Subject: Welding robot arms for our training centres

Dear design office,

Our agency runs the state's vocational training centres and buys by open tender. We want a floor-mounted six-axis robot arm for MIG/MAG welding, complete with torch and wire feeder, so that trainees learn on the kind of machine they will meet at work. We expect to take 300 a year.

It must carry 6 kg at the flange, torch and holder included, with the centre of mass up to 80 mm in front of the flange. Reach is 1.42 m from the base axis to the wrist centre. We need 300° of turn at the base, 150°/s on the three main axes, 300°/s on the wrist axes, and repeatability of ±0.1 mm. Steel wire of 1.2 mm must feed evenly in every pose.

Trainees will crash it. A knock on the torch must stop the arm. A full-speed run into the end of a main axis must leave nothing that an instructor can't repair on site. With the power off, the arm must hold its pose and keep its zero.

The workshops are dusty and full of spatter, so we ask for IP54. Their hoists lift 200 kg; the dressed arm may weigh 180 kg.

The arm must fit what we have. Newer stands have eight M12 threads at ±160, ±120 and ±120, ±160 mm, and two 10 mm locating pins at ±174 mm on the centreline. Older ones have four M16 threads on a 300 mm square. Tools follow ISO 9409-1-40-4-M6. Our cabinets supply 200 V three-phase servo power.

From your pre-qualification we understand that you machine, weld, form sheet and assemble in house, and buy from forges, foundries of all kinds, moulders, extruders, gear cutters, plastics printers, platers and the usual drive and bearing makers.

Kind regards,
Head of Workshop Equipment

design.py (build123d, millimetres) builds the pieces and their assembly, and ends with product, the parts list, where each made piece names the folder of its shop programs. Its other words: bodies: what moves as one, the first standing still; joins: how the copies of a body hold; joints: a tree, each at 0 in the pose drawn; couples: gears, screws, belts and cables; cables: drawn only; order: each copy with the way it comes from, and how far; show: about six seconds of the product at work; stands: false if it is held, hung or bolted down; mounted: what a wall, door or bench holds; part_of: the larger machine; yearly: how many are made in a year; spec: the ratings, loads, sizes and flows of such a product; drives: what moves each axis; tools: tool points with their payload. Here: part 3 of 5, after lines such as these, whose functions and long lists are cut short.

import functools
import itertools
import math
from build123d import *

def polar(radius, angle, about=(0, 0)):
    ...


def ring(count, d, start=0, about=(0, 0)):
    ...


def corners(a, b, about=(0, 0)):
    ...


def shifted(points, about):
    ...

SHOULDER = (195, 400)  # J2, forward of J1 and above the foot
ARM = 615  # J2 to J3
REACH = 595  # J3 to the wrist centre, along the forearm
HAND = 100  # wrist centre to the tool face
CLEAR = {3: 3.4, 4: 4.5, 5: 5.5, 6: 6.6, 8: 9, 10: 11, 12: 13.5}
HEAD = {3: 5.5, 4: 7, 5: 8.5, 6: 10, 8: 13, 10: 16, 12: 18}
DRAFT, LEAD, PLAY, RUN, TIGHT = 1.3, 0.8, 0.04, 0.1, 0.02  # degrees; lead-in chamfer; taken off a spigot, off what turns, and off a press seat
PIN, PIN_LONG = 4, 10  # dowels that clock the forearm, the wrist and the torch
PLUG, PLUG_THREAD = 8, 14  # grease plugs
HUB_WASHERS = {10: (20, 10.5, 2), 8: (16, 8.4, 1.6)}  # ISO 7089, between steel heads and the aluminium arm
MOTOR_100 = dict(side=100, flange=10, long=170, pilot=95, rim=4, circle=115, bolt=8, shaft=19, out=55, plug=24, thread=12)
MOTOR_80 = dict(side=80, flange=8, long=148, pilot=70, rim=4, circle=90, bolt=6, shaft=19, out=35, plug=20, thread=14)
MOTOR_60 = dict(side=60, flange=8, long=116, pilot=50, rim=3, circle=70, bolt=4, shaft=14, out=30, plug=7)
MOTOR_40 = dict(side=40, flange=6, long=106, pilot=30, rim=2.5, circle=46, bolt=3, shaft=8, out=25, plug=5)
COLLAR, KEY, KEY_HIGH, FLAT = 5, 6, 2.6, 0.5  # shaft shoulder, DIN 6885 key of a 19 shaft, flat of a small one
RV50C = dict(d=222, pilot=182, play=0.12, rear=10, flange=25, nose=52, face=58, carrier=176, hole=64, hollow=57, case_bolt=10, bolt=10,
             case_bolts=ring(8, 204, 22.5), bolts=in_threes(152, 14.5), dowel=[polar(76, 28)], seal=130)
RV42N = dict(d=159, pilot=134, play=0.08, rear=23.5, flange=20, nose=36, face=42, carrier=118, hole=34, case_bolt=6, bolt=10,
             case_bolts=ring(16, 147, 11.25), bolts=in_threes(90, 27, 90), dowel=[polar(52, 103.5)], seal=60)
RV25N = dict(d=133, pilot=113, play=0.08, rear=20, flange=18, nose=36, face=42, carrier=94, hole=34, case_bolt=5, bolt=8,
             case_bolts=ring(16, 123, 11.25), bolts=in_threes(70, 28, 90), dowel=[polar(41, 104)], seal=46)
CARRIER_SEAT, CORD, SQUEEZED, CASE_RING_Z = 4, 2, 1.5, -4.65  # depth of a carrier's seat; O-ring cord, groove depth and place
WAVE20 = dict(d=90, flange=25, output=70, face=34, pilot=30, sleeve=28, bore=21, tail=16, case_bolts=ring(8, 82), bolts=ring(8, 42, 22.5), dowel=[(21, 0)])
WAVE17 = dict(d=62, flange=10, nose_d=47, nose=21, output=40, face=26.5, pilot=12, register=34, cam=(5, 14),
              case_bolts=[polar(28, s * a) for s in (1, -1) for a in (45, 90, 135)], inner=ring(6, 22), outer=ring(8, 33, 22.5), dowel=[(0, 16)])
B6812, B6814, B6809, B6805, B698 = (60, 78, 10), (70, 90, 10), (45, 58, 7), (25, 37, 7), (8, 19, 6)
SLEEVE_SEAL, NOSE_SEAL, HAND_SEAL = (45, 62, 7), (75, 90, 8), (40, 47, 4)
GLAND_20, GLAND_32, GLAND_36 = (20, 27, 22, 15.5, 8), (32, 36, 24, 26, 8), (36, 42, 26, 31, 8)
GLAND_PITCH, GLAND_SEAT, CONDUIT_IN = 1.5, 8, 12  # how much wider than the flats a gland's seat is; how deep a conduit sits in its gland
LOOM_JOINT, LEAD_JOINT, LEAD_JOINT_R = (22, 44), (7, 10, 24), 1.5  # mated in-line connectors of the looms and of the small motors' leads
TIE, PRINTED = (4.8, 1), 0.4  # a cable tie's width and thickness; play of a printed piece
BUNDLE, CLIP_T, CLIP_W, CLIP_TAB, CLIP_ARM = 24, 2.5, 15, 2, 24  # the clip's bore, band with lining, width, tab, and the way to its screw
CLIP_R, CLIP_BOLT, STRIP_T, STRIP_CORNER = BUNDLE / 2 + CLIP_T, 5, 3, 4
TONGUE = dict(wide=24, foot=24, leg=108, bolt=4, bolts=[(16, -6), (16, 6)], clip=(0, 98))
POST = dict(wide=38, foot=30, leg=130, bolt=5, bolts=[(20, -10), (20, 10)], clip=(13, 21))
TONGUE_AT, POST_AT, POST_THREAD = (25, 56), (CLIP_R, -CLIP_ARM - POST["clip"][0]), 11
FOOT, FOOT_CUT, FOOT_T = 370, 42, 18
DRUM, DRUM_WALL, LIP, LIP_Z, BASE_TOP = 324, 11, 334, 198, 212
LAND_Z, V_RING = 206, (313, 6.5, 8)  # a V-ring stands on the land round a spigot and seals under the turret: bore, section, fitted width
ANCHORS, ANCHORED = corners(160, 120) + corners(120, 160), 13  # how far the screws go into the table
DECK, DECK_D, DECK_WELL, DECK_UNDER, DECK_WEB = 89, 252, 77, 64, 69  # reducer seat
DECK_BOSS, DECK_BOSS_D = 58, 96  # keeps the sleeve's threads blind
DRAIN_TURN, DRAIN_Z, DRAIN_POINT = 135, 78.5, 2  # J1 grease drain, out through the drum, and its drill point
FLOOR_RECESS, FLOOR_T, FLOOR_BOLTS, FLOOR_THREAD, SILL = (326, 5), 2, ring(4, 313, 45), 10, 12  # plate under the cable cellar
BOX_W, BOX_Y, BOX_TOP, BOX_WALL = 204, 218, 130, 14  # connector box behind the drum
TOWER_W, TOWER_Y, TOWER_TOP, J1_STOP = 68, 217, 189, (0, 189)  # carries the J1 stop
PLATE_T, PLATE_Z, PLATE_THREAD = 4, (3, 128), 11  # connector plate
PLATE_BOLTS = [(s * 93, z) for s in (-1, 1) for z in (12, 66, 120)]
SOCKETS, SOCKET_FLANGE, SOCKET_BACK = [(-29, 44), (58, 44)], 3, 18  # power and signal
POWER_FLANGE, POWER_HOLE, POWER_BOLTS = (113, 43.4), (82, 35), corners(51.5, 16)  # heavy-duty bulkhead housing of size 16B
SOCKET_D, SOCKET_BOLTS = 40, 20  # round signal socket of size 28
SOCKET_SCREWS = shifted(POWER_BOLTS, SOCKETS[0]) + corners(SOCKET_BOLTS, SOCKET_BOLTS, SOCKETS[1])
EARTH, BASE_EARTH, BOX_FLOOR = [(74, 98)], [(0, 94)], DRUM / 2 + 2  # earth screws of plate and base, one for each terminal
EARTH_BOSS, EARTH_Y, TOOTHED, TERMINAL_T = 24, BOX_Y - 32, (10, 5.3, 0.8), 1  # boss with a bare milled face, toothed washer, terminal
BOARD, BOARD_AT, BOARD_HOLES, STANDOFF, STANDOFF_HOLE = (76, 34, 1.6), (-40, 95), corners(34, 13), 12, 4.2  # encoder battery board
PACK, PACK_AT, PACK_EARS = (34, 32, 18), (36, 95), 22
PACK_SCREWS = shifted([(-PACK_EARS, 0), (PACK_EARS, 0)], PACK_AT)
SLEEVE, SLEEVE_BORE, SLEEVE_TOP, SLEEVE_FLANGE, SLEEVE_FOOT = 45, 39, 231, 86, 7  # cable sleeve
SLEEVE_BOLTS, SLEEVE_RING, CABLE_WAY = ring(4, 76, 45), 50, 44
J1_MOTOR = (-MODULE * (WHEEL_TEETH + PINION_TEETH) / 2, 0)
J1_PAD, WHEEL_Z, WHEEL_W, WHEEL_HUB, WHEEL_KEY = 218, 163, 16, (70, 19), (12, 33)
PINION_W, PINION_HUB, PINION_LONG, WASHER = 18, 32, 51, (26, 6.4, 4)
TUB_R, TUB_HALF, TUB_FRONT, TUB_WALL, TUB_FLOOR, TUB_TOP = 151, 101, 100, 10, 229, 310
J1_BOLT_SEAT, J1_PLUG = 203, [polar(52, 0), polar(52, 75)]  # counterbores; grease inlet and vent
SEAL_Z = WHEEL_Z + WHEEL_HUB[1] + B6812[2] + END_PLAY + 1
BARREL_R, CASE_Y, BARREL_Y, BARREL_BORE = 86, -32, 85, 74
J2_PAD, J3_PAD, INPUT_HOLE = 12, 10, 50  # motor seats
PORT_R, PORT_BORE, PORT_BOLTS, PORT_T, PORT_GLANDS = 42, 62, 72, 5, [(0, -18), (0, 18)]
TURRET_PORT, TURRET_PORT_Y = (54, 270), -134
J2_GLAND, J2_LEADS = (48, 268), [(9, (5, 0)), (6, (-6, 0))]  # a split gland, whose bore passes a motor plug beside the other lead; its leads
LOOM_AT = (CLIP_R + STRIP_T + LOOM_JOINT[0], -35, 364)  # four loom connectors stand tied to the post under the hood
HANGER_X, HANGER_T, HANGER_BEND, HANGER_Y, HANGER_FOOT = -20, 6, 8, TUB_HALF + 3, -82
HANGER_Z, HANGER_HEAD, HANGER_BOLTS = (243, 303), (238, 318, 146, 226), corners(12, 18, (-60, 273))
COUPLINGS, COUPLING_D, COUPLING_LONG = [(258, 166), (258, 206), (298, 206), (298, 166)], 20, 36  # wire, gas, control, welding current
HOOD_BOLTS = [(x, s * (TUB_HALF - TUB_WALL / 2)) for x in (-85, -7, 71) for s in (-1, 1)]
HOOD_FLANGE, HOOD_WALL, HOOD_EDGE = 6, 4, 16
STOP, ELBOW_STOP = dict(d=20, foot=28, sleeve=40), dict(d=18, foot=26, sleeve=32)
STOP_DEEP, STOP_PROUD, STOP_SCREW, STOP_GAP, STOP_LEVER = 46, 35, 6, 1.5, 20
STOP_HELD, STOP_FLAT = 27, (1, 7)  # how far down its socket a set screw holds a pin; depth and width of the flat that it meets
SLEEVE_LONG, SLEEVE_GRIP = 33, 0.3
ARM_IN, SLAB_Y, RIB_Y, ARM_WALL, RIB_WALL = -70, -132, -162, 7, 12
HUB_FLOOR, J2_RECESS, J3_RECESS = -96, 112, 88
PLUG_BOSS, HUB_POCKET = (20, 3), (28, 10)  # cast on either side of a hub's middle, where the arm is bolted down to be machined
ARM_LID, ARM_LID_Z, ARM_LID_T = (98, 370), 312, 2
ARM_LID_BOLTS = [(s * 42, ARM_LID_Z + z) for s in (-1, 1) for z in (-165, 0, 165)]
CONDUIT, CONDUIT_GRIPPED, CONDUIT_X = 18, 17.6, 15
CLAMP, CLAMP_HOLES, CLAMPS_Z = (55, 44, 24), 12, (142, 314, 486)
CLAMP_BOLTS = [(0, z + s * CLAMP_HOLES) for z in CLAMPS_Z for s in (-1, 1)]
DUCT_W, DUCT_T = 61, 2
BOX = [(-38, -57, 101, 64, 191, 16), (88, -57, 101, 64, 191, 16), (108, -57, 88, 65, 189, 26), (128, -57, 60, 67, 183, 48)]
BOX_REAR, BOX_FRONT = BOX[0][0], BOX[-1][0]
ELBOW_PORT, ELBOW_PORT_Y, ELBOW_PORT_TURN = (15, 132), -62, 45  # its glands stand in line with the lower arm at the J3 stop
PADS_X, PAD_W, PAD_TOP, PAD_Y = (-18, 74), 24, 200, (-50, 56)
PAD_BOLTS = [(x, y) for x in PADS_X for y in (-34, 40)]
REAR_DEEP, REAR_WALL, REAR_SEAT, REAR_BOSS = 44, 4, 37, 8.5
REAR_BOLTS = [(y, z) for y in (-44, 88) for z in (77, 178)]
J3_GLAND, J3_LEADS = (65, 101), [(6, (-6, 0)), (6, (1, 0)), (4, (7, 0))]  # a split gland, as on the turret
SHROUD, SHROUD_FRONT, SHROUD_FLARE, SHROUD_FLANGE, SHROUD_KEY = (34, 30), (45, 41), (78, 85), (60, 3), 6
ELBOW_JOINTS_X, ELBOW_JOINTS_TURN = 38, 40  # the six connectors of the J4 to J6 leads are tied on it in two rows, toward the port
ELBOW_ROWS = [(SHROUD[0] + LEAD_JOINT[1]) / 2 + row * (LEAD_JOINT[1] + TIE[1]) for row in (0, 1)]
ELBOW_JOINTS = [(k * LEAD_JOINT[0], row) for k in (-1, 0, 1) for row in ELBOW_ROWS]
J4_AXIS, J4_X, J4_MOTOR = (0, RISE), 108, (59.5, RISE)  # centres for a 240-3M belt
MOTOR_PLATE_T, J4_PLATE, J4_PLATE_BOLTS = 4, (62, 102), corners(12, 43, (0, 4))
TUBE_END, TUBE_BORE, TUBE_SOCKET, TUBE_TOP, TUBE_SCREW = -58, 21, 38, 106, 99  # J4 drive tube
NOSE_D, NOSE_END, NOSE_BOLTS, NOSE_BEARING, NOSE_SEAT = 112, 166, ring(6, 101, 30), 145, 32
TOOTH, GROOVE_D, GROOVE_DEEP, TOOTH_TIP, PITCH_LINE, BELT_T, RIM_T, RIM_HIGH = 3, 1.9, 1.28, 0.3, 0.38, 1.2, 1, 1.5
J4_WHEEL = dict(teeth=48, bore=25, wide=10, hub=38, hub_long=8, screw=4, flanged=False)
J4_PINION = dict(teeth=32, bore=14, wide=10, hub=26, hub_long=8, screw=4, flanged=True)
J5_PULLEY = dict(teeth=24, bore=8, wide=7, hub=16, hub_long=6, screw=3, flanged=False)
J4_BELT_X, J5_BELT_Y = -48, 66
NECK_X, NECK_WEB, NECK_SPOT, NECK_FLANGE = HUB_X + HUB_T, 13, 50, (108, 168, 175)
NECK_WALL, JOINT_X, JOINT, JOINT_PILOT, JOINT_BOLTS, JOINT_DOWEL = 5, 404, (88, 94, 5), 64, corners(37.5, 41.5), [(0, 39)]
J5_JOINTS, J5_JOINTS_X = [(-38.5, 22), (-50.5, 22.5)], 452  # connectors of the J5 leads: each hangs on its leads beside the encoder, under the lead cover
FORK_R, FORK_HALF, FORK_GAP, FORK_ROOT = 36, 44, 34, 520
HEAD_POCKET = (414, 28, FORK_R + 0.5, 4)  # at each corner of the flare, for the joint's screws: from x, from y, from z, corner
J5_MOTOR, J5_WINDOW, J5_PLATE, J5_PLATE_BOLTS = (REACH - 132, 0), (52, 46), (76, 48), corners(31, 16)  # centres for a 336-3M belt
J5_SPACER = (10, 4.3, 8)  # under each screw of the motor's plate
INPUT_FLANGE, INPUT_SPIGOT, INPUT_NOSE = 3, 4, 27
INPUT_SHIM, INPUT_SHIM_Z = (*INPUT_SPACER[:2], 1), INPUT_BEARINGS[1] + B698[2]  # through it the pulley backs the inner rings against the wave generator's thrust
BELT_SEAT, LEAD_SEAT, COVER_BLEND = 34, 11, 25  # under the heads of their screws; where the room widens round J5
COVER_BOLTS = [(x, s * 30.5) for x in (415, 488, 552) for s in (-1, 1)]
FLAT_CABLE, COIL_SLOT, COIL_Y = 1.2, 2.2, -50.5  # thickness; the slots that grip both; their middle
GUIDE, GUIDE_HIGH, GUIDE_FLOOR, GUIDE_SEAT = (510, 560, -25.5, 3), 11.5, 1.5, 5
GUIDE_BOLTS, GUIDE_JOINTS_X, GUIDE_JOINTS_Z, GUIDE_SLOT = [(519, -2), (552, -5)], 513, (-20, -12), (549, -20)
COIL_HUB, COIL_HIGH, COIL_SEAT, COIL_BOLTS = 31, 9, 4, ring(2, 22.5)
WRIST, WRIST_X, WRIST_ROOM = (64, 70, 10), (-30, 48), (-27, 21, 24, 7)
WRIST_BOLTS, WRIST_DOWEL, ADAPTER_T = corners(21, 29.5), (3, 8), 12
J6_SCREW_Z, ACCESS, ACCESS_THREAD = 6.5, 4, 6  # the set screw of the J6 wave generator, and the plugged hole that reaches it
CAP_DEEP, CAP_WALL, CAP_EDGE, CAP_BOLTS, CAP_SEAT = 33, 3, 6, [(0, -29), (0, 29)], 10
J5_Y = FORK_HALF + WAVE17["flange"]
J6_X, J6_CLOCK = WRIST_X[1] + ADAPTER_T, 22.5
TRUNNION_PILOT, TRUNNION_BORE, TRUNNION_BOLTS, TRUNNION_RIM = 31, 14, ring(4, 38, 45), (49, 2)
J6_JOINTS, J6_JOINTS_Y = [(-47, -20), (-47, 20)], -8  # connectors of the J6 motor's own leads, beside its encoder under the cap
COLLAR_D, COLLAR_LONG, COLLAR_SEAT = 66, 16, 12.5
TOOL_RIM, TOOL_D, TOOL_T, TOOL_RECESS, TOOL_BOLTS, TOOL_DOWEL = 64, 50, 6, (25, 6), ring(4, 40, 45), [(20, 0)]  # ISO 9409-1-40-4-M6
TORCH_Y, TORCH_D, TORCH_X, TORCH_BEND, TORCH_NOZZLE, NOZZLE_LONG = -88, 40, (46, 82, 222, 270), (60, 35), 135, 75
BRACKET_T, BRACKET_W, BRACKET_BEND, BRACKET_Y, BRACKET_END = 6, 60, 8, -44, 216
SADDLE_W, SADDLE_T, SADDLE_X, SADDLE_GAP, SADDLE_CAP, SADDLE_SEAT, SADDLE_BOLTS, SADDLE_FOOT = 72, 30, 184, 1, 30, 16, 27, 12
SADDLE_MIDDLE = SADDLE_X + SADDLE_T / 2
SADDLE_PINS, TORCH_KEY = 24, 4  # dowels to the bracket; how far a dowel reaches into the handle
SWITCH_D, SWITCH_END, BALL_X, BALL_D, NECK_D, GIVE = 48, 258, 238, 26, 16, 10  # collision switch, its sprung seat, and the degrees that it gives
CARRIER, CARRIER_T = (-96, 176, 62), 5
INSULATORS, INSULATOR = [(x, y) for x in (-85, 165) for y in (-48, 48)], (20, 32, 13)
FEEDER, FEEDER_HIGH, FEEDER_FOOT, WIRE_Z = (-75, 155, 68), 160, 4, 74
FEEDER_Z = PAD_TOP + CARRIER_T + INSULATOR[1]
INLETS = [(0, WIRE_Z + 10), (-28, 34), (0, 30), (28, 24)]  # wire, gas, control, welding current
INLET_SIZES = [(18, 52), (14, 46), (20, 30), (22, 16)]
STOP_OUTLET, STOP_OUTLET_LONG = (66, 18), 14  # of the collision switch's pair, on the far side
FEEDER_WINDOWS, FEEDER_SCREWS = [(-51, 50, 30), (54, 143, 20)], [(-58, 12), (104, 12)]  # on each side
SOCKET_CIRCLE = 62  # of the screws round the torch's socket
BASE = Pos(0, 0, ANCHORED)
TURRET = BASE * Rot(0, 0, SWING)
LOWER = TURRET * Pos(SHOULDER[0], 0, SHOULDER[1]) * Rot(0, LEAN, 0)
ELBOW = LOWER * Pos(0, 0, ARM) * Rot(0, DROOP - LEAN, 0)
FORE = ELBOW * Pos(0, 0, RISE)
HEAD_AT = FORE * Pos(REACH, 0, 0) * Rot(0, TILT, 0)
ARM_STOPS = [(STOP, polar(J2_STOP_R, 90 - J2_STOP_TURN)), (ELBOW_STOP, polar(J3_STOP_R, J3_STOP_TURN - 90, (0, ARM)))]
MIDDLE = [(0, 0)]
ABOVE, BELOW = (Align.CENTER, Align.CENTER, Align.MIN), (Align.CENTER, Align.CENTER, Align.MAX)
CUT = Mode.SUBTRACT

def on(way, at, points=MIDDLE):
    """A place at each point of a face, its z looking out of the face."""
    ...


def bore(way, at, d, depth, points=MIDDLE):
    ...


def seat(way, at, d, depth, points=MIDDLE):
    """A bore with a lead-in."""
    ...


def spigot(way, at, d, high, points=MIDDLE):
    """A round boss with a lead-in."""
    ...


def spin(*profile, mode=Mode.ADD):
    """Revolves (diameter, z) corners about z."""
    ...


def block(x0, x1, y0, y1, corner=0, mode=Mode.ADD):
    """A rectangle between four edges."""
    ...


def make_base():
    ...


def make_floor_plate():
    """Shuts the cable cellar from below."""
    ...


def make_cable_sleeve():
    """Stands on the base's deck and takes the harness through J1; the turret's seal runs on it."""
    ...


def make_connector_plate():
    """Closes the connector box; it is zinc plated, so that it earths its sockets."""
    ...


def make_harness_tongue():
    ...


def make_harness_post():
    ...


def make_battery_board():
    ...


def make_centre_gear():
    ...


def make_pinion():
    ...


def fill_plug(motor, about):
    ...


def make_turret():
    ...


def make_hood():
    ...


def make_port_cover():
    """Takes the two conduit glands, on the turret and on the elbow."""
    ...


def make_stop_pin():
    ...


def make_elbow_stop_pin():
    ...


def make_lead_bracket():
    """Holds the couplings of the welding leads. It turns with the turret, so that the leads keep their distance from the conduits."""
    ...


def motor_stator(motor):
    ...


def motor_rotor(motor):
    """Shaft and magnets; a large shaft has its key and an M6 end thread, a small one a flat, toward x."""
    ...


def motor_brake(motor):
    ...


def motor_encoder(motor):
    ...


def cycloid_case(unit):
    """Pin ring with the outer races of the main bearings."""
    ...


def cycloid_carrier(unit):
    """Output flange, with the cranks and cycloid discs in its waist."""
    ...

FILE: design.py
def make_j1_reducer_input():
    """Hollow sun gear; the centre gear is keyed on it."""
    d, wheel, hole = B6812[0], WHEEL_Z - DECK, RV50C["hole"] - RUN
    top = wheel + WHEEL_HUB[1] + B6812[2]
    with BuildPart() as part:
        spin((SLEEVE + 3, 25.1), (hole + 8, 25.1), (hole + 8, 39.9), (hole, 39.9), (hole, wheel - 12), (d + 8, wheel - 12), (d + 8, wheel),
             (d, wheel), (d, top - 0.5), (d - 1, top), (SLEEVE + 3, top))
        with Locations((d / 2 - 2, 0, wheel)):
            Box(WHEEL_KEY[1] - d / 2 + 1.8, WHEEL_KEY[0], WHEEL_W, align=(Align.MIN, Align.CENTER, Align.MIN))
    return part.part


def input_gear(motor):
    """Sun gear of J2 or J3, keyed on the motor's shaft, with z = 0 on the motor's face."""
    d, end = motor["shaft"], motor["out"] + 1
    with BuildPart() as part:
        with Locations((0, 0, COLLAR)):
            Cylinder((RV42N["hole"] - 1) / 2, end + 5 - COLLAR, align=ABOVE)
            Box(d / 2 + KEY_HIGH + 0.2, KEY, end - COLLAR, align=(Align.MIN, Align.CENTER, Align.MIN), mode=CUT)
        seat("-Z", COLLAR, d, end - COLLAR)
        bore("-Z", end, CLEAR[6], 5)
    return part.part


def make_j4_reducer_case():
    d, long, race = WAVE20["d"] - PLAY, WAVE20["flange"], WAVE20["output"]
    with BuildPart() as part:
        spin((WAVE20["sleeve"], 0), (d - 1, 0), (d, 0.5), (d, long), (race, long), (race, 20), (race + 5, 20), (race + 5, 13), (race, 13), (race, 6), (WAVE20["sleeve"], 6))
        bore("+Z", long, CLEAR[3], long, WAVE20["case_bolts"])
    return part.part


def make_j4_reducer_output():
    d, face = WAVE20["output"] - RUN, WAVE20["face"]
    with BuildPart() as part:
        spin((52, 8), (d, 8), (d, 13.1), (d + 5, 13.1), (d + 5, 19.9), (d, 19.9), (d, face), (WAVE20["pilot"], face), (WAVE20["pilot"], face - 3),
             (WAVE20["bore"], face - 3), (WAVE20["bore"], 23), (52, 23))
        bore("+Z", face, 4, 9, WAVE20["bolts"])
        bore("+Z", face, PIN, PIN_LONG / 2, WAVE20["dowel"])
    return part.part


def make_j4_wave_generator():
    d, tail = WAVE20["sleeve"], -WAVE20["tail"]
    with BuildPart() as part:
        spin((WAVE20["bore"], tail), (d - 1, tail), (d - PLAY, tail + 0.5), (d - PLAY, -1), (d - RUN, -1), (d - RUN, 6.1), (36, 6.1), (36, 12), (51, 12), (51, 22.9), (WAVE20["bore"], 22.9))
        with Locations((d / 2 - FLAT, 0, tail)):
            Box(d, d, -tail - 3, align=(Align.MIN, Align.CENTER, Align.MIN), mode=CUT)
    return part.part


def make_wrist_reducer_case():
    u = WAVE17
    nose, race = u["nose_d"] - PLAY, u["output"]
    with BuildPart() as part:
        spin((u["register"], 0), (u["d"], 0), (u["d"], u["flange"]), (nose, u["flange"]), (nose, u["nose"] - 0.5), (nose - 1, u["nose"]),
             (race, u["nose"]), (race, 19), (race + 3, 19), (race + 3, u["cam"][1]), (u["register"], u["cam"][1]))
        bore("+Z", u["flange"], CLEAR[3], u["flange"], u["case_bolts"])
    return part.part


def make_wrist_reducer_output():
    u = WAVE17
    d = u["output"] - RUN
    with BuildPart() as part:
        spin((0, 14.1), (d + 3, 14.1), (d + 3, 18.9), (d, 18.9), (d, u["face"] - 0.5), (d - 1, u["face"]), (u["pilot"], u["face"]), (u["pilot"], u["face"] - 2), (0, u["face"] - 2))
        bore("+Z", u["face"], 4, 8, u["inner"])
        bore("+Z", u["face"], 3, 8, u["outer"])
        bore("+Z", u["face"], PIN, PIN_LONG / 2, u["dowel"])
    return part.part


def wave_generator(hubbed):
    """Bored through; on a motor's shaft it has a hub with its set screw toward x."""
    (start, end), hub = WAVE17["cam"], 16 - RUN
    back = MOTOR_40["rim"] + 1 - ADAPTER_T if hubbed else start
    with BuildPart() as part:
        with Locations((0, 0, start)):
            Cylinder((WAVE17["register"] - RUN) / 2, end - start, align=ABOVE)
        if hubbed:
            spigot("-Z", start, hub, start - back)
            bore("+X", hub / 2, 3, hub / 2, [(0, J6_SCREW_Z - ADAPTER_T)])
        seat("-Z", back, MOTOR_40["shaft"], end - back)
    return part.part


# ---------------------------------------------------------------- bought: pulleys, belts, bearings, seals, fittings

def pulley_radius(teeth):
    return TOOTH * teeth / math.pi / 2 - PITCH_LINE


def pulley_screw_z(hub_long, **_):
    return -RIM_T - hub_long / 2


def pulley(teeth, bore, wide, hub, hub_long, screw, flanged):
    """Teeth from z = 0 up, the hub under them, a set screw along x."""
    r, low = pulley_radius(teeth), -RIM_T - hub_long
    with BuildPart() as part:
        with BuildSketch() as toothed:
            Circle(r)
            with Locations(*ring(teeth, 2 * (r - GROOVE_DEEP) + GROOVE_D)):
                Circle(GROOVE_D / 2, mode=CUT)
            fillet([v for v in toothed.vertices() if math.hypot(v.X, v.Y) > r - 0.01], TOOTH_TIP)
        extrude(amount=wide)
        Cylinder(hub / 2, -low, align=BELOW)
        if flanged:
            with Locations((0, 0, -RIM_T), (0, 0, wide)):
                Cylinder(r + RIM_HIGH, RIM_T, align=ABOVE)
        with Locations((0, 0, low)):
            Cylinder(bore / 2, wide + RIM_T - low, align=ABOVE, mode=CUT)
        with Locations(*on("+X", 0, [(0, pulley_screw_z(hub_long))])):
            Cylinder(screw / 2, hub / 2, align=ABOVE, mode=CUT)
    return part.part


def band(rounds, thick, wide):
    """Lies taut round some circles, which are given anticlockwise as radius and centre."""
    pairs = list(zip(rounds, rounds[1:] + rounds[:1]))
    turns = [math.degrees(math.atan2(b[1] - a[1], b[0] - a[0]) - math.acos((r - s) / math.dist(a, b))) for (r, a), (s, b) in pairs]

    def loop(grow):
        edges = []
        for ((r, a), (s, b)), start, end in zip(pairs, turns[-1:] + turns, turns):
            edges.append(Edge.make_three_point_arc(*(polar(r + grow, start + share * ((end - start) % 360), a) for share in (0, 0.5, 1))))
            edges.append(Edge.make_line(polar(r + grow, end, a), polar(s + grow, end, b)))
        return Face(Wire(edges))

    with BuildPart() as part:
        extrude(loop(thick) - loop(0), amount=wide, dir=(0, 0, 1))
    return part.part


def make_belt(first, second, centres, wide):
    """Lies on two pulleys, at the origin and on x."""
    return band([(pulley_radius(first["teeth"]), (0, 0)), (pulley_radius(second["teeth"]), (centres, 0))], BELT_T, wide)


# The ties' locks are not drawn
def make_loom_tie():
    """Round the post and the four loom connectors, in the turret's x and y."""
    r, half = LOOM_JOINT[0] / 2, POST["wide"] / 2
    joints = [(r, point) for point in ring(4, 2 * math.hypot(r, r), -135, LOOM_AT[:2])]
    return band([(0.2, shifted([(0.1, side * (half - 0.1))], POST_AT)[0]) for side in (1, -1)] + joints, TIE[1], TIE[0])


def shroud_tie(row):
    """Round the shroud and a row of three connectors."""
    across, top = 1.5 * LEAD_JOINT[0] - LEAD_JOINT_R, row + LEAD_JOINT[1] / 2 - LEAD_JOINT_R
    return band([(SHROUD[0] / 2, (0, 0)), (LEAD_JOINT_R, (across, top)), (LEAD_JOINT_R, (-across, top))], TIE[1], TIE[0])


def make_shroud_tie():
    return shroud_tie(ELBOW_ROWS[0])


def make_elbow_tie():
    return shroud_tie(ELBOW_ROWS[1])


def bearing_ring(size, outer):
    """The outer ring with the shields and the row of balls, or the inner ring with its groove."""
    d, big, wide = size
    land, middle = d + 0.32 * (big - d), wide / 2

    def row(play):
        return [(land + play, middle - 1.5 + play), (land - 2 + play, middle - 1.5 + play), (land - 2 + play, middle + 1.5 - play), (land + play, middle + 1.5 - play)]

    with BuildPart() as part:
        if outer:
            spin((land + RUN, 0.3), *row(RUN), (land + RUN, wide - 0.3), (big - 4, wide - 0.3), (big - 4, wide), (big, wide), (big, 0), (big - 4, 0), (big - 4, 0.3))
        else:
            spin((d, 0), (land, 0), *row(0), (land, wide), (d, wide))
    return part.part


def lip_seal(size):
    d, big, wide = size
    with BuildPart() as part:
        spin((big + 3 * TIGHT, 0), (big + 3 * TIGHT, wide), (big - 2, wide), (big - 2, 1.2), (d + 3, 1.2), (d + 2.4, wide - 1), (d + 0.6, wide - 1), (d - 0.08, wide - 2), (d + 1.4, 0))
    return part.part


def make_v_ring():
    """As fitted, with its back on z = 0: free, it is about 7 % smaller than its spigot, and its lip stands 2.5 higher."""
    d, section, wide = V_RING[0] - SLEEVE_GRIP, 2 * V_RING[1], V_RING[2]
    with BuildPart() as part:
        spin((d, 0), (d + section - 3, 0), (d + section, 3.5), (d + 4, 4), (d + section, wide - 1), (d + section - 1, wide + 0.04), (d, 4.8))
    return part.part


def o_ring(d, cord=CORD):
    with BuildPart() as part:
        Torus((d + cord) / 2, cord / 2)
    return part.part

def gland(size, leads=()):
    """A split gland has a slit insert with a hole for each lead; one without leads takes a conduit."""
    thread, flats, high, hole, long = size
    with BuildPart() as part:
        spin((hole, -long), (thread, -long), (thread, 0), (flats - 1, 0), (flats - 1, high - 4), (flats - 5, high), (hole, high))
        with BuildSketch():
            RegularPolygon(flats / 2, 6, major_radius=False)
            Circle(hole / 2, mode=CUT)
        extrude(amount=4)
        if leads:
            with BuildSketch(Plane.XY.offset(high / 3)):
                Circle(hole / 2)
                for d, point in leads:
                    with Locations(point):
                        Circle(d / 2, mode=CUT)
            extrude(amount=high / 2)
        else:
            bore("+Z", high, CONDUIT + 0.4, CONDUIT_IN)
    return part.part


def make_loom_connector():
    """A mated pair along z, with its coupling ring."""
    d, long = LOOM_JOINT
    with BuildPart() as part:
        spin((0, 0), (d - 8, 0), (d - 3, 8), (d - 3, long / 2 - 6), (d, long / 2 - 6), (d, long / 2 + 6), (d - 3, long / 2 + 6), (d - 3, long - 8), (d - 8, long), (0, long))
    return part.part


def make_lead_connector():
    """A mated pair along z; either half passes the guard tube beside three leads."""
    with BuildPart() as part:
        Box(*LEAD_JOINT, align=ABOVE)
        fillet(part.edges().filter_by(Axis.Z), LEAD_JOINT_R)
    return part.part


def make_harness_clip():
    """A lined P-clip on z = 0, round a bundle that runs along x; its tab lies toward -y."""
    with BuildPart() as part:
        with BuildSketch(Plane.YZ):
            block(-CLIP_ARM - CLIP_W / 2, 0, 0, CLIP_TAB)
            with Locations((0, CLIP_R)):
                Circle(CLIP_R)
                Circle(BUNDLE / 2, mode=CUT)
        extrude(amount=CLIP_W / 2, both=True)
        bore("+Z", CLIP_TAB, CLEAR[CLIP_BOLT], CLIP_TAB, [(0, -CLIP_ARM)])
    return part.part


def stop_sleeve(d, sleeve, **_):
    return tube_piece(sleeve, d - SLEEVE_GRIP, SLEEVE_LONG)


def make_insulator():
    d, long, insert = INSULATOR
    with BuildPart() as part:
        spin((0, 0), (d - 2, 0), (d, 1), (d, long - 1), (d - 2, long), (0, long))
        bore("+Z", long, 6, insert)
        bore("-Z", 0, 6, insert)
    return part.part


def hexagon_socket(size, top):
    with BuildSketch(Plane.XY.offset(top)) as socket:
        RegularPolygon(size * 0.4, 6, major_radius=False)
    extrude(socket.sketch, amount=-size * 0.45, mode=CUT)


@functools.cache
def screw(standard, size, long):
    """Socket cap screw ISO 4762, button screw ISO 7380 or set screw ISO 4026."""
    tip = min(0.12 * size, 0.6)
    shank = [(0, -long), (size - 2 * tip, -long), (size, tip - long), (size, 0)]
    with BuildPart() as part:
        if standard == "ISO4762":
            spin(*shank, (HEAD[size], 0), (HEAD[size], 0.9 * size), (HEAD[size] - 0.18 * size, size), (0, size))
            hexagon_socket(size, size)
        elif standard == "ISO7380":
            spin(*shank, (1.9 * size, 0), (1.9 * size, 0.08 * size), (1.72 * size, 0.22 * size), (0.9 * size, 0.55 * size), (0, 0.55 * size))
            hexagon_socket(0.75 * size, 0.55 * size)
        else:
            spin(*shank, (0, 0))
            hexagon_socket(0.62 * size, 0)
    return part.part


def tube_piece(d, hole, long):
    with BuildPart() as part:
        spin((hole, 0), (d, 0), (d, long), (hole, long))
    return part.part


def dowel(d, long):
    with BuildPart() as part:
        spin((0, 0), (0.8 * d, 0), (d, 0.1 * d), (d, long - 0.1 * d), (0.8 * d, long), (0, long))
    return part.part


def nut(thread, flats, high):
    with BuildPart() as part:
        with BuildSketch():
            RegularPolygon(flats / 2, 6, major_radius=False)
            Circle(thread / 2, mode=CUT)
        extrude(amount=high)
    return part.part


def edge_bush(hole):
    """Lines the mouth of a hole that leads pass."""
    with BuildPart() as part:
        spin((hole - 3, -6), (hole - 0.6, -6), (hole, -5), (hole, 0), (hole + 1.9, 0), (hole + 1.9, 1.5), (hole - 1, 1.5), (hole - 3, 0))
    return part.part


def make_ring_terminal():
    """Its barrel lies along x."""
    with BuildPart() as part:
        with BuildSketch():
            Circle(5)
            block(0, 16, -2, 2)
            Circle(2.65, mode=CUT)
        extrude(amount=TERMINAL_T)
        with Locations(*on("+X", 8, [(0, 2.7)])):
            Cylinder(2.5, 8, align=ABOVE)
    return part.part


def make_power_socket():
    """Bulkhead housing with its modular insert and the pivots of its locking levers."""
    (long, wide), high = POWER_HOLE, 29
    with BuildPart() as part:
        with BuildSketch():
            RectangleRounded(*POWER_FLANGE, 4)
        extrude(amount=SOCKET_FLANGE)
        with BuildSketch():
            RectangleRounded(long + 11, POWER_FLANGE[1], 4)
        extrude(amount=high)
        with Locations((0, 0, high)):
            Box(long, wide, 10, align=BELOW, mode=CUT)
        Box(long - 1, wide - 1, SOCKET_BACK, align=BELOW)
        for side, way in ((-1, "-Y"), (1, "+Y")):
            spigot(way, side * POWER_FLANGE[1] / 2, 7, 5, [(-22, high / 2), (22, high / 2)])
        bore("+Z", SOCKET_FLANGE, CLEAR[4], SOCKET_FLANGE, POWER_BOLTS)
    return part.part


def make_signal_socket():
    """Round flange socket with a key."""
    with BuildPart() as part:
        with BuildSketch():
            RectangleRounded(2 * SOCKET_BOLTS + 11, 2 * SOCKET_BOLTS + 11, 5)
        extrude(amount=SOCKET_FLANGE)
        spin((0, -SOCKET_BACK), (SOCKET_D, -SOCKET_BACK), (SOCKET_D, 22), (SOCKET_D - 6, 22), (SOCKET_D - 6, 8), (0, 8))
        with Locations((0, SOCKET_D / 2 - 3, 8)):
            Box(3, 4, 12, align=ABOVE)
        bore("+Z", SOCKET_FLANGE, CLEAR[4], SOCKET_FLANGE, corners(SOCKET_BOLTS, SOCKET_BOLTS))
    return part.part


def make_coupling():
    """Insulated bulkhead coupling."""
    with BuildPart() as part:
        spin((8, -20), (COUPLING_D, -20), (COUPLING_D, 0), (28, 0), (28, 6), (22, 8), (22, COUPLING_LONG - 6), (17, COUPLING_LONG), (8, COUPLING_LONG))
    return part.part


def make_battery_pack():
    with BuildPart() as part:
        Box(*PACK, align=ABOVE)
        fillet(part.edges().filter_by(Axis.X).group_by(Axis.Z)[-1], 7)
        with BuildSketch():
            SlotCenterToCenter(2 * PACK_EARS, 9)
        extrude(amount=3)
        bore("+Z", 3, CLEAR[3], 3, [(-PACK_EARS, 0), (PACK_EARS, 0)])
    return part.part


# ---------------------------------------------------------------- bought: wire feeder and torch

def make_wire_feeder():
    """On z = 0, with its wire running along x."""
    x0, x1, half = FEEDER
    with BuildPart() as part:
        with BuildSketch(Plane.XZ) as side:
            block(x0, x1, 2, FEEDER_HIGH, 6)
        extrude(amount=half, both=True)
        fillet([e for f in part.faces().filter_by(Axis.Y) for e in f.edges()], 4)
        with BuildSketch(Plane.XZ):
            block(x0 + 2, x1 - 2, FEEDER_FOOT + 1, FEEDER_HIGH - 2, 4)
        extrude(amount=half - 4, both=True, mode=CUT)
        with BuildSketch():
            for _, y in INSULATORS[:2]:
                block(CARRIER[0] + 2, CARRIER[1] - 2, y - 11, y + 11, 5)
        extrude(amount=FEEDER_FOOT)
        for side in (-1, 1):
            with BuildSketch(Plane.XZ.offset(side * half)):
                for start, end, high in FEEDER_WINDOWS:
                    block(start, end, WIRE_Z - 4, WIRE_Z - 4 + high, 3)
                with Locations(*[((x0 + x1) / 2, z) for z in (38, 128)]), GridLocations(70, 15, 3, 3):
                    RectangleRounded(58, 9, 3)
            extrude(amount=2, both=True, mode=CUT)
            screw_heads("+Y" if side > 0 else "-Y", side * half, 8, 2.5, FEEDER_SCREWS)
        spigot("+Y", half - 3, 10, STOP_OUTLET_LONG + 3, [STOP_OUTLET])
        with BuildSketch(Plane.XY.offset(FEEDER_HIGH - 1)):
            block(x1 - 56, x1 - 26, 22, half - 8, 4)
        extrude(amount=10, taper=8)
        bore("+Z", FEEDER_FOOT, CLEAR[6], FEEDER_FOOT, INSULATORS)
        with Locations(*on("+X", x1 - 10, [(0, WIRE_Z)])):
            Cylinder(25, 14, align=ABOVE)
        bore("+X", x1 + 4, 33, 14, [(0, WIRE_Z)])
        screw_heads("+X", x1, 8, 3, ring(4, SOCKET_CIRCLE, 45, (0, WIRE_Z)))
        for (y, z), (d, long) in zip(INLETS, INLET_SIZES):
            spigot("-X", x0 + 1, d, long, [(y, z)])
        # Roll plate, two driven and two pressure rolls, and the gear motor
        with BuildSketch(Plane.XZ.offset(-8)):
            block(-10, 120, FEEDER_FOOT, WIRE_Z + 50)
        extrude(amount=-8)
        with Locations(*on("-Y", 8, corners(26, 19, (55, WIRE_Z)))):
            Cylinder(18.5, 16, align=ABOVE)
        spigot("+Y", 16, 70, 44, [(55, WIRE_Z - 10)])
        spigot("-X", 30, 44, 92, [(38, WIRE_Z - 10)])
    return part.part


def screw_heads(way, at, d, high, points):
    """The pan heads of a bought unit's own screws."""
    spigot(way, at, d, high, points)
    with BuildSketch(*[Plane(place).offset(high) for place in on(way, at, points)]) as sockets:
        RegularPolygon(d / 4, 6)
    extrude(sockets.sketch, amount=-2, mode=CUT)


def make_torch_plug():
    """Euro connector: its nut, a housing that two screws shut, and the strain relief."""
    with BuildPart() as part:
        spin((0, -12), (33, -12), (33, 0), (42, 0), (42, 22), (38, 26), (36, 76), (38, 78), (38, 92), (36, 94), (36, 150), (34, 174), (32, 176), (23, 176), (21, 228), (0, 228))
        screw_heads("-Y", -15, 12, 5, [(0, 118), (0, 146)])
    return part.part


def make_torch_handle():
    """Along z from the wrist centre's level, with the hole for the saddle's key."""
    top, body, end, _ = TORCH_X
    with BuildPart() as part:
        spin((0, top), (22, top), (30, body - 8), (TORCH_D, body), (TORCH_D, end), (0, end))
        bore("+X", TORCH_D / 2, PIN, TORCH_KEY + 1, [(0, SADDLE_MIDDLE)])
    return part.part


def make_torch_switch():
    """The collision switch, between the clamped handle and the neck. Its spring holds the neck's ball on a three-point seat;
    4 N m, or 20 N at the tip, tilts the neck and opens the contact. Spring, seat and contact are inside the unit."""
    start, mouth = TORCH_X[2], NECK_D / math.cos(math.radians(GIVE))
    with BuildPart() as part:
        spin((0, start), (SWITCH_D - 4, start), (SWITCH_D, start + 2), (SWITCH_D, SWITCH_END - 16), (SWITCH_D - 6, SWITCH_END - 12), (SWITCH_D - 2, SWITCH_END - 8),
             (SWITCH_D - 14, SWITCH_END), (mouth + 2 * (SWITCH_END - BALL_X) * math.tan(math.radians(GIVE)), SWITCH_END), (mouth, BALL_X), (0, BALL_X))
        with Locations((0, 0, BALL_X)):
            Sphere((BALL_D + RUN) / 2, mode=CUT)
    return part.part


def make_torch_neck():
    radius, angle = TORCH_BEND
    with BuildPart() as part:
        with BuildLine(Plane.XZ) as path:
            straight = Line((0, BALL_X), (0, TORCH_X[3]))
            bend = JernArc(straight @ 1, straight % 1, radius, -angle)
            Line(bend @ 1, bend @ 1 + (bend % 1) * (TORCH_NOZZLE - NOZZLE_LONG))
        with BuildSketch(Plane.XY.offset(BALL_X)):
            Circle(NECK_D / 2)
        sweep(path=path.line)
        with Locations((0, 0, BALL_X)):
            Sphere(BALL_D / 2)
    return part.part


def make_torch_nozzle():
    """Gas nozzle, contact tip and the wire's end."""
    with BuildPart() as part:
        spin((0, 0), (22, 0), (22, 40), (17, 62), (14, 62), (18, 30), (7, 30), (6, 60), (1.2, 62), (1.2, 75), (0, 75))
    return part.part


def make_torch_junction_box():
    """On the handle's side, with the angled fitting above it; here the switch's pair joins the torch cable."""
    with BuildPart() as part:
        with BuildSketch(Plane.XY.offset(TORCH_X[1] + 24)):
            block(-14, 14, 12, 44, 4)
            Circle(TORCH_D / 2, mode=CUT)
        extrude(amount=64)
        screw_heads("+X", 14, 8, 2.5, [(30, TORCH_X[1] + 64)])
        with Locations((0, 34, TORCH_X[1] + 24)):
            Cylinder(5, 26, align=BELOW)
        with Locations(Pos(0, 26, TORCH_X[1]) * Rot(-120, 0, 0)):
            Cylinder(9, 40, align=ABOVE)
    return part.part


# ---------------------------------------------------------------- where everything sits

FRAME = {"base": BASE, "turret": TURRET, "lower arm": LOWER, "elbow": ELBOW, "forearm": FORE, "wrist": HEAD_AT, "hand": HEAD_AT}
HALF_TURN = Rot(0, 0, 180)


def each(body, way, level, points=MIDDLE):
    return [FRAME[body] * place for place in on(way, level, points)]


def at(body, way, level, point=(0, 0)):
    return each(body, way, level, [point])[0]


def around(place, z, points=MIDDLE):
    return [place * Pos(x, y, z) for x, y in points]


def behind_flange(place, motor):
    return [place * hole for hole in on("-Z", -motor["flange"], ring(4, motor["circle"], 45))]


def radial(place, z, radius):
    """For a set screw whose socket lies at a radius on x."""
    return [place * on("+X", radius, [(0, z)])[0]]


J1_CASE, J1_OUT = at("base", "+Z", DECK), at("turret", "+Z", DECK)
J1_SERVO = at("turret", "-Z", J1_PAD, J1_MOTOR)
PINION_Z = J1_PAD - COLLAR - PINION_LONG
J1_BEARING = at("turret", "+Z", WHEEL_Z + WHEEL_HUB[1])
J2_CASE, J2_OUT = at("turret", "-Y", CASE_Y, SHOULDER), at("lower arm", "-Y", CASE_Y)
J2_SERVO = at("turret", "-Y", J2_PAD, SHOULDER) * HALF_TURN
J3_CASE, J3_OUT = at("elbow", "-Y", CASE_Y), at("lower arm", "-Y", CASE_Y, (0, ARM))
J3_SERVO = at("elbow", "-Y", J3_PAD) * HALF_TURN
J4_CASE = at("forearm", "+X", J4_X)
J4_SERVO = at("elbow", "-X", BOX_REAR, J4_MOTOR) * Rot(0, 0, -90)
J4_WHEEL_AT = at("forearm", "-X", J4_BELT_X) * Rot(0, 0, -90)
J4_PINION_AT = at("elbow", "+X", J4_BELT_X - J4_PINION["wide"], J4_MOTOR) * Rot(0, 0, 90)
TUBE_AT, NOSE_AT = at("forearm", "+X", TUBE_END), at("forearm", "+X", BOX_FRONT)
J5_CASE, J5_OUT = at("forearm", "-Y", J5_Y, (REACH, 0)), at("wrist", "-Y", J5_Y)
J5_SERVO, J5_INPUT = at("forearm", "+Y", FORK_HALF + J5_SPACER[2], J5_MOTOR), at("forearm", "+Y", J5_Y, (REACH, 0))
J5_PULLEYS = [at("forearm", "+Y", J5_BELT_Y, J5_MOTOR), at("forearm", "-Y", J5_Y + INPUT_SHIM_Z + INPUT_SHIM[2] + J5_PULLEY["wide"], (REACH, 0))]
J5_BEARING, TRUNNION_AT = at("forearm", "+Y", -FORK_HALF, (REACH, 0)), at("wrist", "-Y", -WRIST[0] / 2)
GUIDE_AT, COIL_HUB_AT = at("forearm", "-Y", -FORK_HALF), at("wrist", "-Y", -FORK_HALF - TRUNNION_RIM[1])
J6_SERVO = at("wrist", "+X", WRIST_X[1]) * HALF_TURN
J6_OUT = at("wrist", "+X", J6_X)
J6_CASE = J6_OUT * Rot(0, 0, J6_CLOCK)
TOOL_AT = at("hand", "+X", HAND)
TORCH_AT = at("hand", "+X", 0, (TORCH_Y, 0))
SADDLE_AT = TORCH_AT * Pos(0, 0, SADDLE_X) * Rot(0, 0, -90)
NOZZLE_AT = (TORCH_AT * Pos(TORCH_BEND[0], 0, TORCH_X[3]) * Rot(0, TORCH_BEND[1], 0) * Pos(-TORCH_BEND[0], 0, TORCH_NOZZLE - NOZZLE_LONG))
FEEDER_AT = at("elbow", "+Z", FEEDER_Z)
PORTS = [at("turret", "-Y", TURRET_PORT_Y, TURRET_PORT), at("elbow", "-Y", ELBOW_PORT_Y, ELBOW_PORT) * Rot(0, 0, ELBOW_PORT_TURN)]
J2_GLAND_AT, J3_GLAND_AT = at("turret", "+Y", TUB_HALF - 1, J2_GLAND), at("elbow", "+Y", BOX[0][2] - 1, J3_GLAND)
PLATE_OUT = BOX_Y + PLATE_T
BOARD_ON = at("base", "-Y", PLATE_OUT - STANDOFF, BOARD_AT)
EARTHS = [at("base", "+Y", EARTH_Y, *BASE_EARTH) * HALF_TURN, at("base", "-Y", BOX_Y, *EARTH) * Rot(0, 0, -90)]
TERMINALS = [place * Pos(0, 0, TOOTHED[2]) for place in EARTHS]
J2_HUB, J3_HUB = each("lower arm", "-Y", HUB_FLOOR, RV42N["bolts"]), each("lower arm", "-Y", HUB_FLOOR, shifted(RV25N["bolts"], (0, ARM)))
STOPS = [at("base", "+Z", TOWER_TOP, J1_STOP) * Rot(0, 0, 90), *each("lower arm", "+Y", ARM_IN, [point for _, point in ARM_STOPS])]
SLEEVES = [place * Pos(0, 0, (STOP_PROUD - SLEEVE_LONG) / 2) for place in STOPS]
TONGUE_ON, POST_ON = at("base", "-Y", BOX_Y, TONGUE_AT) * Rot(0, 0, -90), at("turret", "+Z", TUB_FLOOR, POST_AT)
CLIPS = [TONGUE_ON * on("+X", STRIP_T, [TONGUE["clip"]])[0] * Pos(-CLIP_ARM, 0, 0) * Rot(0, 0, 90), POST_ON * on("-X", 0, [POST["clip"]])[0] * Pos(CLIP_ARM, 0, 0) * Rot(0, 0, -90)]
LOOM_JOINTS = each("turret", "-Z", LOOM_AT[2], corners(LOOM_JOINT[0] / 2, LOOM_JOINT[0] / 2, LOOM_AT))
ELBOW_PACK = at("elbow", "+X", ELBOW_JOINTS_X, J4_AXIS) * Rot(0, 0, ELBOW_JOINTS_TURN)
# Lead connectors: six in the elbow, J5's two, and two at each end of the J6 coil
LEAD_JOINTS = [*around(ELBOW_PACK, 0, ELBOW_JOINTS),
               *[place * Rot(0, 0, 90) for place in each("forearm", "+X", J5_JOINTS_X, J5_JOINTS) + each("forearm", "+X", GUIDE_JOINTS_X, [(COIL_Y, z) for z in GUIDE_JOINTS_Z])],
               *[place * Rot(0, 0, 90) for place in each("wrist", "+Y", J6_JOINTS_Y, J6_JOINTS)]]
# Dowels: neck to fork, J5's output to the wrist, J6's to the flange, saddle to bracket, and the torch's key
PINS = [*each("forearm", "+X", JOINT_X - PIN_LONG / 2, JOINT_DOWEL),
        *[place for output in (J5_OUT, J6_OUT) for place in around(output, WAVE17["face"] - PIN_LONG / 2, WAVE17["dowel"])],
        *each("hand", "+Y", BRACKET_Y - BRACKET_T - PIN_LONG / 2, [(SADDLE_MIDDLE, s * SADDLE_PINS) for s in (-1, 1)]),
        at("hand", "+Y", TORCH_Y + TORCH_D / 2 - TORCH_KEY, (SADDLE_MIDDLE, 0))]

# Screws: standard, size, length, the body that they move with, places
# Cap screws are of class 12.9; on or in aluminium they are tightened as class 8.8, which puts at most 220 MPa under a head
# Those in metal go in with thread locker, except the earth screws, and the grease plugs with thread sealant; neither is drawn
CAP, BUTTON, SET = "ISO4762", "ISO7380", "ISO4026"
SCREWS = {
    "Anchor screw": (CAP, 12, FOOT_T - 1 + ANCHORED, "base", each("base", "+Z", FOOT_T - 1, ANCHORS)),
    "J1 drain plug": (SET, PLUG, 10, "base", [BASE * Rot(0, 0, DRAIN_TURN) * on("+X", DRUM / 2 - 1, [(0, DRAIN_Z)])[0]]),
    "Floor screw": (BUTTON, 4, 10, "base", each("base", "-Z", FLOOR_RECESS[1] - FLOOR_T, FLOOR_BOLTS)),
    "Sleeve screw": (CAP, 4, 10, "base", each("base", "+Z", DECK_WELL - 2, SLEEVE_BOLTS)),
    "J1 case screw": (CAP, 10, 40, "base", around(J1_CASE, RV50C["flange"], RV50C["case_bolts"])),
    "J1 stop screw": (SET, STOP_SCREW, 8, "base", radial(STOPS[0], -STOP_HELD, STOP["foot"] / 2 - STOP_FLAT[0] + 8)),
    "Plate screw": (BUTTON, 5, 12, "base", each("base", "+Y", PLATE_OUT, PLATE_BOLTS)),
    "Earth screw": (CAP, 5, 12, "base", around(TERMINALS[0], TERMINAL_T) + each("base", "+Y", PLATE_OUT, EARTH)),
    "Socket screw": (CAP, 4, 8, "base", each("base", "+Y", PLATE_OUT + SOCKET_FLANGE, SOCKET_SCREWS)),
    "Board screw": (BUTTON, 3, 6, "base", around(BOARD_ON, BOARD[2], BOARD_HOLES)),
    "Pack screw": (BUTTON, 3, 6, "base", each("base", "-Y", BOX_Y - 3, PACK_SCREWS)),
    "Tongue screw": (BUTTON, TONGUE["bolt"], 6, "base", around(TONGUE_ON, STRIP_T, TONGUE["bolts"])),
    "Tongue clip screw": (BUTTON, CLIP_BOLT, 8, "base", around(CLIPS[0], CLIP_TAB, [(0, -CLIP_ARM)])),
    "Post screw": (CAP, POST["bolt"], 12, "turret", around(POST_ON, STRIP_T, POST["bolts"])),
    "Post clip screw": (BUTTON, CLIP_BOLT, 8, "turret", around(CLIPS[1], CLIP_TAB, [(0, -CLIP_ARM)])),
    "J1 carrier screw": (CAP, 10, 70, "turret", each("turret", "+Z", J1_BOLT_SEAT, RV50C["bolts"])),
    "J1 motor screw": (CAP, 8, 20, "turret", each("turret", "+Z", J1_PAD + MOTOR_100["flange"], ring(4, MOTOR_100["circle"], 45, J1_MOTOR))),
    "J1 fill plug": (SET, PLUG, 10, "turret", each("turret", "+Z", TUB_FLOOR - 1, J1_PLUG)),
    "Pinion screw": (CAP, 6, 16, "J1 motor", each("turret", "-Z", PINION_Z - WASHER[2], [J1_MOTOR])),
    "Hood screw": (CAP, 5, 16, "turret", each("turret", "+Z", TUB_TOP + HOOD_FLANGE - 1, HOOD_BOLTS)),
    "Turret port screw": (BUTTON, 4, 12, "turret", around(PORTS[0], PORT_T, ring(4, PORT_BOLTS, 45))),
    "J2 case screw": (CAP, 6, 30, "turret", around(J2_CASE, RV42N["flange"], RV42N["case_bolts"])),
    "J2 motor screw": (CAP, 8, 20, "turret", each("turret", "+Y", J2_PAD + MOTOR_100["flange"], ring(4, MOTOR_100["circle"], 45, SHOULDER))),
    "J2 fill plug": (SET, PLUG, 10, "turret", each("turret", "+Y", J2_PAD, [fill_plug(MOTOR_100, SHOULDER)])),
    "Lead bracket screw": (CAP, 6, 18, "turret", each("turret", "+Y", HANGER_Y + HANGER_T, HANGER_BOLTS)),
    "J2 sun screw": (CAP, 6, 20, "J2 motor", around(J2_SERVO, MOTOR_100["out"] + 6)),
    "J2 carrier screw": (CAP, 10, 35, "lower arm", [p * Pos(0, 0, HUB_WASHERS[10][2]) for p in J2_HUB]),
    "J3 carrier screw": (CAP, 8, 35, "lower arm", [p * Pos(0, 0, HUB_WASHERS[8][2]) for p in J3_HUB]),
    "Arm drain plug": (SET, PLUG, 10, "lower arm", each("lower arm", "-Y", HUB_FLOOR - PLUG_BOSS[1], [(0, 0), (0, ARM)])),
    "Arm stop screw": (SET, STOP_SCREW, 8, "lower arm", [p for place, (stop, _) in zip(STOPS[1:], ARM_STOPS)
                                                         for p in radial(place, -STOP_HELD, stop["foot"] / 2 - STOP_FLAT[0] + 8)]),
    "Arm lid screw": (BUTTON, 4, 10, "lower arm", each("lower arm", "+Y", ARM_IN + ARM_LID_T, ARM_LID_BOLTS)),
    "Clamp screw": (BUTTON, 5, 35, "lower arm", each("lower arm", "-Y", RIB_Y - CLAMP[2], CLAMP_BOLTS[::5])),
    "Duct screw": (BUTTON, 5, 35, "lower arm", each("lower arm", "-Y", RIB_Y - CLAMP[2] - DUCT_T, CLAMP_BOLTS[1:-1])),
    "J3 case screw": (CAP, 5, 30, "elbow", around(J3_CASE, RV25N["flange"], RV25N["case_bolts"])),
    "J3 motor screw": (CAP, 6, 20, "elbow", each("elbow", "+Y", J3_PAD + MOTOR_80["flange"], ring(4, MOTOR_80["circle"], 45))),
    "J3 fill plug": (SET, PLUG, 10, "elbow", each("elbow", "+Y", J3_PAD, [fill_plug(MOTOR_80, (0, 0))])),
    "J3 sun screw": (CAP, 6, 20, "J3 motor", around(J3_SERVO, MOTOR_80["out"] + 6)),
    "Elbow port screw": (BUTTON, 4, 12, "elbow", around(PORTS[1], PORT_T, ring(4, PORT_BOLTS, 45))),
    "J4 case screw": (CAP, 3, 35, "elbow", around(J4_CASE, WAVE20["flange"], WAVE20["case_bolts"])),
    "J4 motor screw": (CAP, 4, 12, "elbow", behind_flange(J4_SERVO, MOTOR_60)),
    "J4 plate screw": (CAP, 5, 12, "elbow", each("elbow", "-X", BOX_REAR - MOTOR_PLATE_T, shifted(J4_PLATE_BOLTS, J4_MOTOR))),
    "Nose screw": (CAP, 4, 40, "elbow", around(NOSE_AT, NOSE_SEAT, NOSE_BOLTS)),
    "Rear cover screw": (CAP, 4, 45, "elbow", each("elbow", "-X", BOX_REAR - REAR_SEAT, REAR_BOLTS)),
    "Tube set screw": (SET, 4, 5, "J4 input", radial(TUBE_AT, TUBE_SCREW - TUBE_END, WAVE20["sleeve"] / 2 - FLAT + 5)),
    "J4 pulley set screw": (SET, 4, 6, "J4 input", radial(J4_WHEEL_AT, pulley_screw_z(**J4_WHEEL), J4_WHEEL["bore"] / 2 - FLAT + 6)),
    "J4 motor set screw": (SET, 4, 6, "J4 motor", radial(J4_PINION_AT, pulley_screw_z(**J4_PINION), J4_PINION["bore"] / 2 - FLAT + 6)),
    "Feeder plate screw": (CAP, 6, 14, "elbow", each("elbow", "+Z", PAD_TOP + CARRIER_T, PAD_BOLTS)),
    "Insulator screw": (BUTTON, 6, 16, "elbow", each("elbow", "-Z", PAD_TOP, INSULATORS)),
    "Feeder screw": (CAP, 6, 16, "elbow", around(FEEDER_AT, FEEDER_FOOT, INSULATORS)),
    "Neck screw": (CAP, 4, 25, "forearm", each("forearm", "+X", NECK_X + NECK_WEB, WAVE20["bolts"])),
    "Fork screw": (CAP, 5, 20, "forearm", each("forearm", "+X", HEAD_POCKET[0], JOINT_BOLTS)),
    "J5 case screw": (CAP, 3, 20, "forearm", around(J5_INPUT, INPUT_FLANGE, WAVE17["case_bolts"])),
    "J5 motor screw": (CAP, 3, 10, "forearm", behind_flange(J5_SERVO, MOTOR_40)),
    "J5 plate screw": (BUTTON, 4, 20, "forearm", around(J5_SERVO, MOTOR_PLATE_T, J5_PLATE_BOLTS)),
    "Belt cover screw": (CAP, 3, 40, "forearm", each("forearm", "+Y", FORK_HALF + BELT_SEAT, COVER_BOLTS)),
    "Lead cover screw": (CAP, 3, 16, "forearm", each("forearm", "-Y", -FORK_HALF - LEAD_SEAT, COVER_BOLTS)),
    "Coil guide screw": (CAP, 3, 10, "forearm", around(GUIDE_AT, GUIDE_SEAT, GUIDE_BOLTS)),
    "J5 motor set screw": (SET, 3, 4, "J5 motor", radial(J5_PULLEYS[0], pulley_screw_z(**J5_PULLEY), J5_PULLEY["bore"] / 2 - FLAT + 4)),
    "J5 pulley set screw": (SET, 3, 4, "J5 input", radial(J5_PULLEYS[1], pulley_screw_z(**J5_PULLEY), J5_PULLEY["bore"] / 2 - FLAT + 4)),
    "J5 output screw": (BUTTON, 4, 10, "wrist", each("wrist", "-Y", WRIST_ROOM[1] + 2.5, WAVE17["inner"])),
    "Trunnion screw": (CAP, 3, 16, "wrist", around(TRUNNION_AT, FORK_HALF - WRIST[0] / 2 - 1, TRUNNION_BOLTS)),
    "Coil hub screw": (CAP, 3, 10, "wrist", around(COIL_HUB_AT, COIL_SEAT, COIL_BOLTS)),
    "Wrist cap screw": (CAP, 3, 16, "wrist", each("wrist", "-X", WRIST_X[0] - CAP_SEAT, CAP_BOLTS)),
    "Adapter screw": (CAP, 4, 16, "wrist", each("wrist", "+X", J6_X - 4.5, WRIST_BOLTS)),
    "J6 motor screw": (CAP, 3, 12, "wrist", behind_flange(J6_SERVO, MOTOR_40)),
    "J6 set screw": (SET, 3, 4, "J6 motor", radial(J6_SERVO, J6_SCREW_Z, MOTOR_40["shaft"] / 2 - FLAT + 4)),
    "J6 access plug": (SET, ACCESS, 4, "wrist", radial(J6_SERVO, J6_SCREW_Z, WRIST[0] / 2)),
    "J6 case screw": (CAP, 3, 30, "wrist", around(J6_CASE, WAVE17["flange"] + COLLAR_SEAT, WAVE17["case_bolts"])),

    "Flange screw": (CAP, 3, 16, "hand", around(TOOL_AT, -4, WAVE17["outer"])),
    "Bracket screw": (CAP, 6, 16, "hand", around(TOOL_AT, BRACKET_T, TOOL_BOLTS)),
    "Saddle screw": (CAP, 6, 20, "hand", each("hand", "+Y", BRACKET_Y, [(SADDLE_MIDDLE, s * SADDLE_FOOT) for s in (-1, 1)])),
    "Torch clamp screw": (CAP, 6, 30, "hand", each("hand", "-Y", TORCH_Y - SADDLE_SEAT, [(SADDLE_MIDDLE, s * SADDLE_BOLTS) for s in (-1, 1)])),
}


def fitted(name):
    standard, size, long, _, places = SCREWS[name]
    return [place * screw(standard, size, long) for place in places]


def copies(piece, places):
    return [place * piece for place in places]


if __name__ == "__main__":
    stator, rotor, brake, encoder = ({m["side"]: make(m) for m in (MOTOR_100, MOTOR_80, MOTOR_60, MOTOR_40)}
                                     for make in (motor_stator, motor_rotor, motor_brake, motor_encoder))
    wrist_case, wrist_output = make_wrist_reducer_case(), make_wrist_reducer_output()
    assembly = Compound(children=[
        BASE * make_base(),  # Base-1
        at("base", "+Z", FLOOR_RECESS[1] - FLOOR_T) * make_floor_plate(),  # Floor plate-1
        at("base", "+Z", DECK_WELL - SLEEVE_FOOT + 1) * make_cable_sleeve(),  # Cable sleeve-1
        at("base", "+Z", DECK_WELL - SLEEVE_FOOT + SQUEEZED) * o_ring(SLEEVE_RING),  # Sleeve O-ring-1
        at("base", "+Z", SLEEVE_TOP) * edge_bush(SLEEVE_BORE),  # Sleeve edge bush-1
        at("base", "-Z", DECK_BOSS) * edge_bush(CABLE_WAY),  # Deck edge bush-1
        at("base", "+Z", LAND_Z) * make_v_ring(),  # V-ring-1
        BASE * Pos(0, BOX_Y, 0) * make_connector_plate(),  # Connector plate-1
        at("base", "+Y", PLATE_OUT, SOCKETS[0]) * make_power_socket(),  # Power socket-1
        at("base", "+Y", PLATE_OUT, SOCKETS[1]) * make_signal_socket(),  # Signal socket-1
        *copies(tube_piece(*TOOTHED), EARTHS),  # Earth washer
        *copies(make_ring_terminal(), TERMINALS),  # Earth terminal
        TERMINALS[1] * Pos(0, 0, TERMINAL_T) * nut(5, 8, 4.7),  # Earth nut-1
        *copies(tube_piece(STANDOFF_HOLE, 3, STANDOFF), each("base", "-Y", PLATE_OUT, shifted(BOARD_HOLES, BOARD_AT))),  # Board standoff
        BOARD_ON * make_battery_board(),  # Battery board-1
        at("base", "-Y", BOX_Y, PACK_AT) * make_battery_pack(),  # Battery pack-1
        TONGUE_ON * make_harness_tongue(),  # Harness tongue-1
        POST_ON * make_harness_post(),  # Harness post-1
        *copies(make_harness_clip(), CLIPS),  # Harness clip
        *copies(make_stop_pin(), STOPS[:2]),  # Stop pin
        *copies(stop_sleeve(**STOP), SLEEVES[:2]),  # Stop sleeve
        STOPS[2] * make_elbow_stop_pin(),  # Elbow stop pin-1
        SLEEVES[2] * stop_sleeve(**ELBOW_STOP),  # Elbow stop sleeve-1
        J1_CASE * cycloid_case(RV50C),  # J1 reducer case-1
        J1_OUT * cycloid_carrier(RV50C),  # J1 reducer carrier-1
        J1_OUT * make_j1_reducer_input(),  # J1 reducer input-1
        J1_CASE * Pos(0, 0, CASE_RING_Z) * o_ring(RV50C["pilot"] - 2 * SQUEEZED),  # J1 case O-ring-1
        J1_OUT * Pos(0, 0, RV50C["face"] - 0.5) * o_ring(RV50C["seal"]),  # J1 carrier O-ring-1
        at("turret", "+Z", WHEEL_Z) * make_centre_gear(),  # Centre gear-1
        J1_BEARING * bearing_ring(B6812, False),  # J1 bearing inner-1
        J1_BEARING * bearing_ring(B6812, True),  # J1 bearing outer-1
        at("turret", "-Z", SEAL_Z + SLEEVE_SEAL[2]) * lip_seal(SLEEVE_SEAL),  # Sleeve seal-1
        TURRET * make_turret(),  # Turret-1
        J1_SERVO * stator[100],  # J1 motor stator-1
        J1_SERVO * HALF_TURN * rotor[100],  # J1 motor rotor-1
        J1_SERVO * brake[100],  # J1 motor brake-1
        J1_SERVO * encoder[100],  # J1 motor encoder-1
        at("turret", "+Z", PINION_Z, J1_MOTOR) * HALF_TURN * make_pinion(),  # Pinion-1
        at("turret", "-Z", PINION_Z, J1_MOTOR) * tube_piece(*WASHER),  # Pinion washer-1
        TURRET * make_hood(),  # Hood-1
        *copies(make_port_cover(), PORTS),  # Port cover
        *copies(gland(GLAND_20), [p for port in PORTS for p in around(port, PORT_T, PORT_GLANDS)]),  # Conduit gland
        J2_GLAND_AT * gland(GLAND_36, J2_LEADS),  # J2 lead gland-1
        *copies(make_loom_connector(), LOOM_JOINTS),  # Loom connector
        at("turret", "+Z", LOOM_AT[2] - (LOOM_JOINT[1] + TIE[0]) / 2) * make_loom_tie(),  # Loom tie-1
        *copies(make_lead_connector(), LEAD_JOINTS),  # Lead connector
        ELBOW_PACK * Pos(0, 0, LEAD_JOINT[2] / 2) * make_shroud_tie(),  # Shroud tie-1
        ELBOW_PACK * Pos(0, 0, LEAD_JOINT[2] / 2 - TIE[0]) * make_elbow_tie(),  # Elbow tie-1
        TURRET * make_lead_bracket(),  # Lead bracket-1
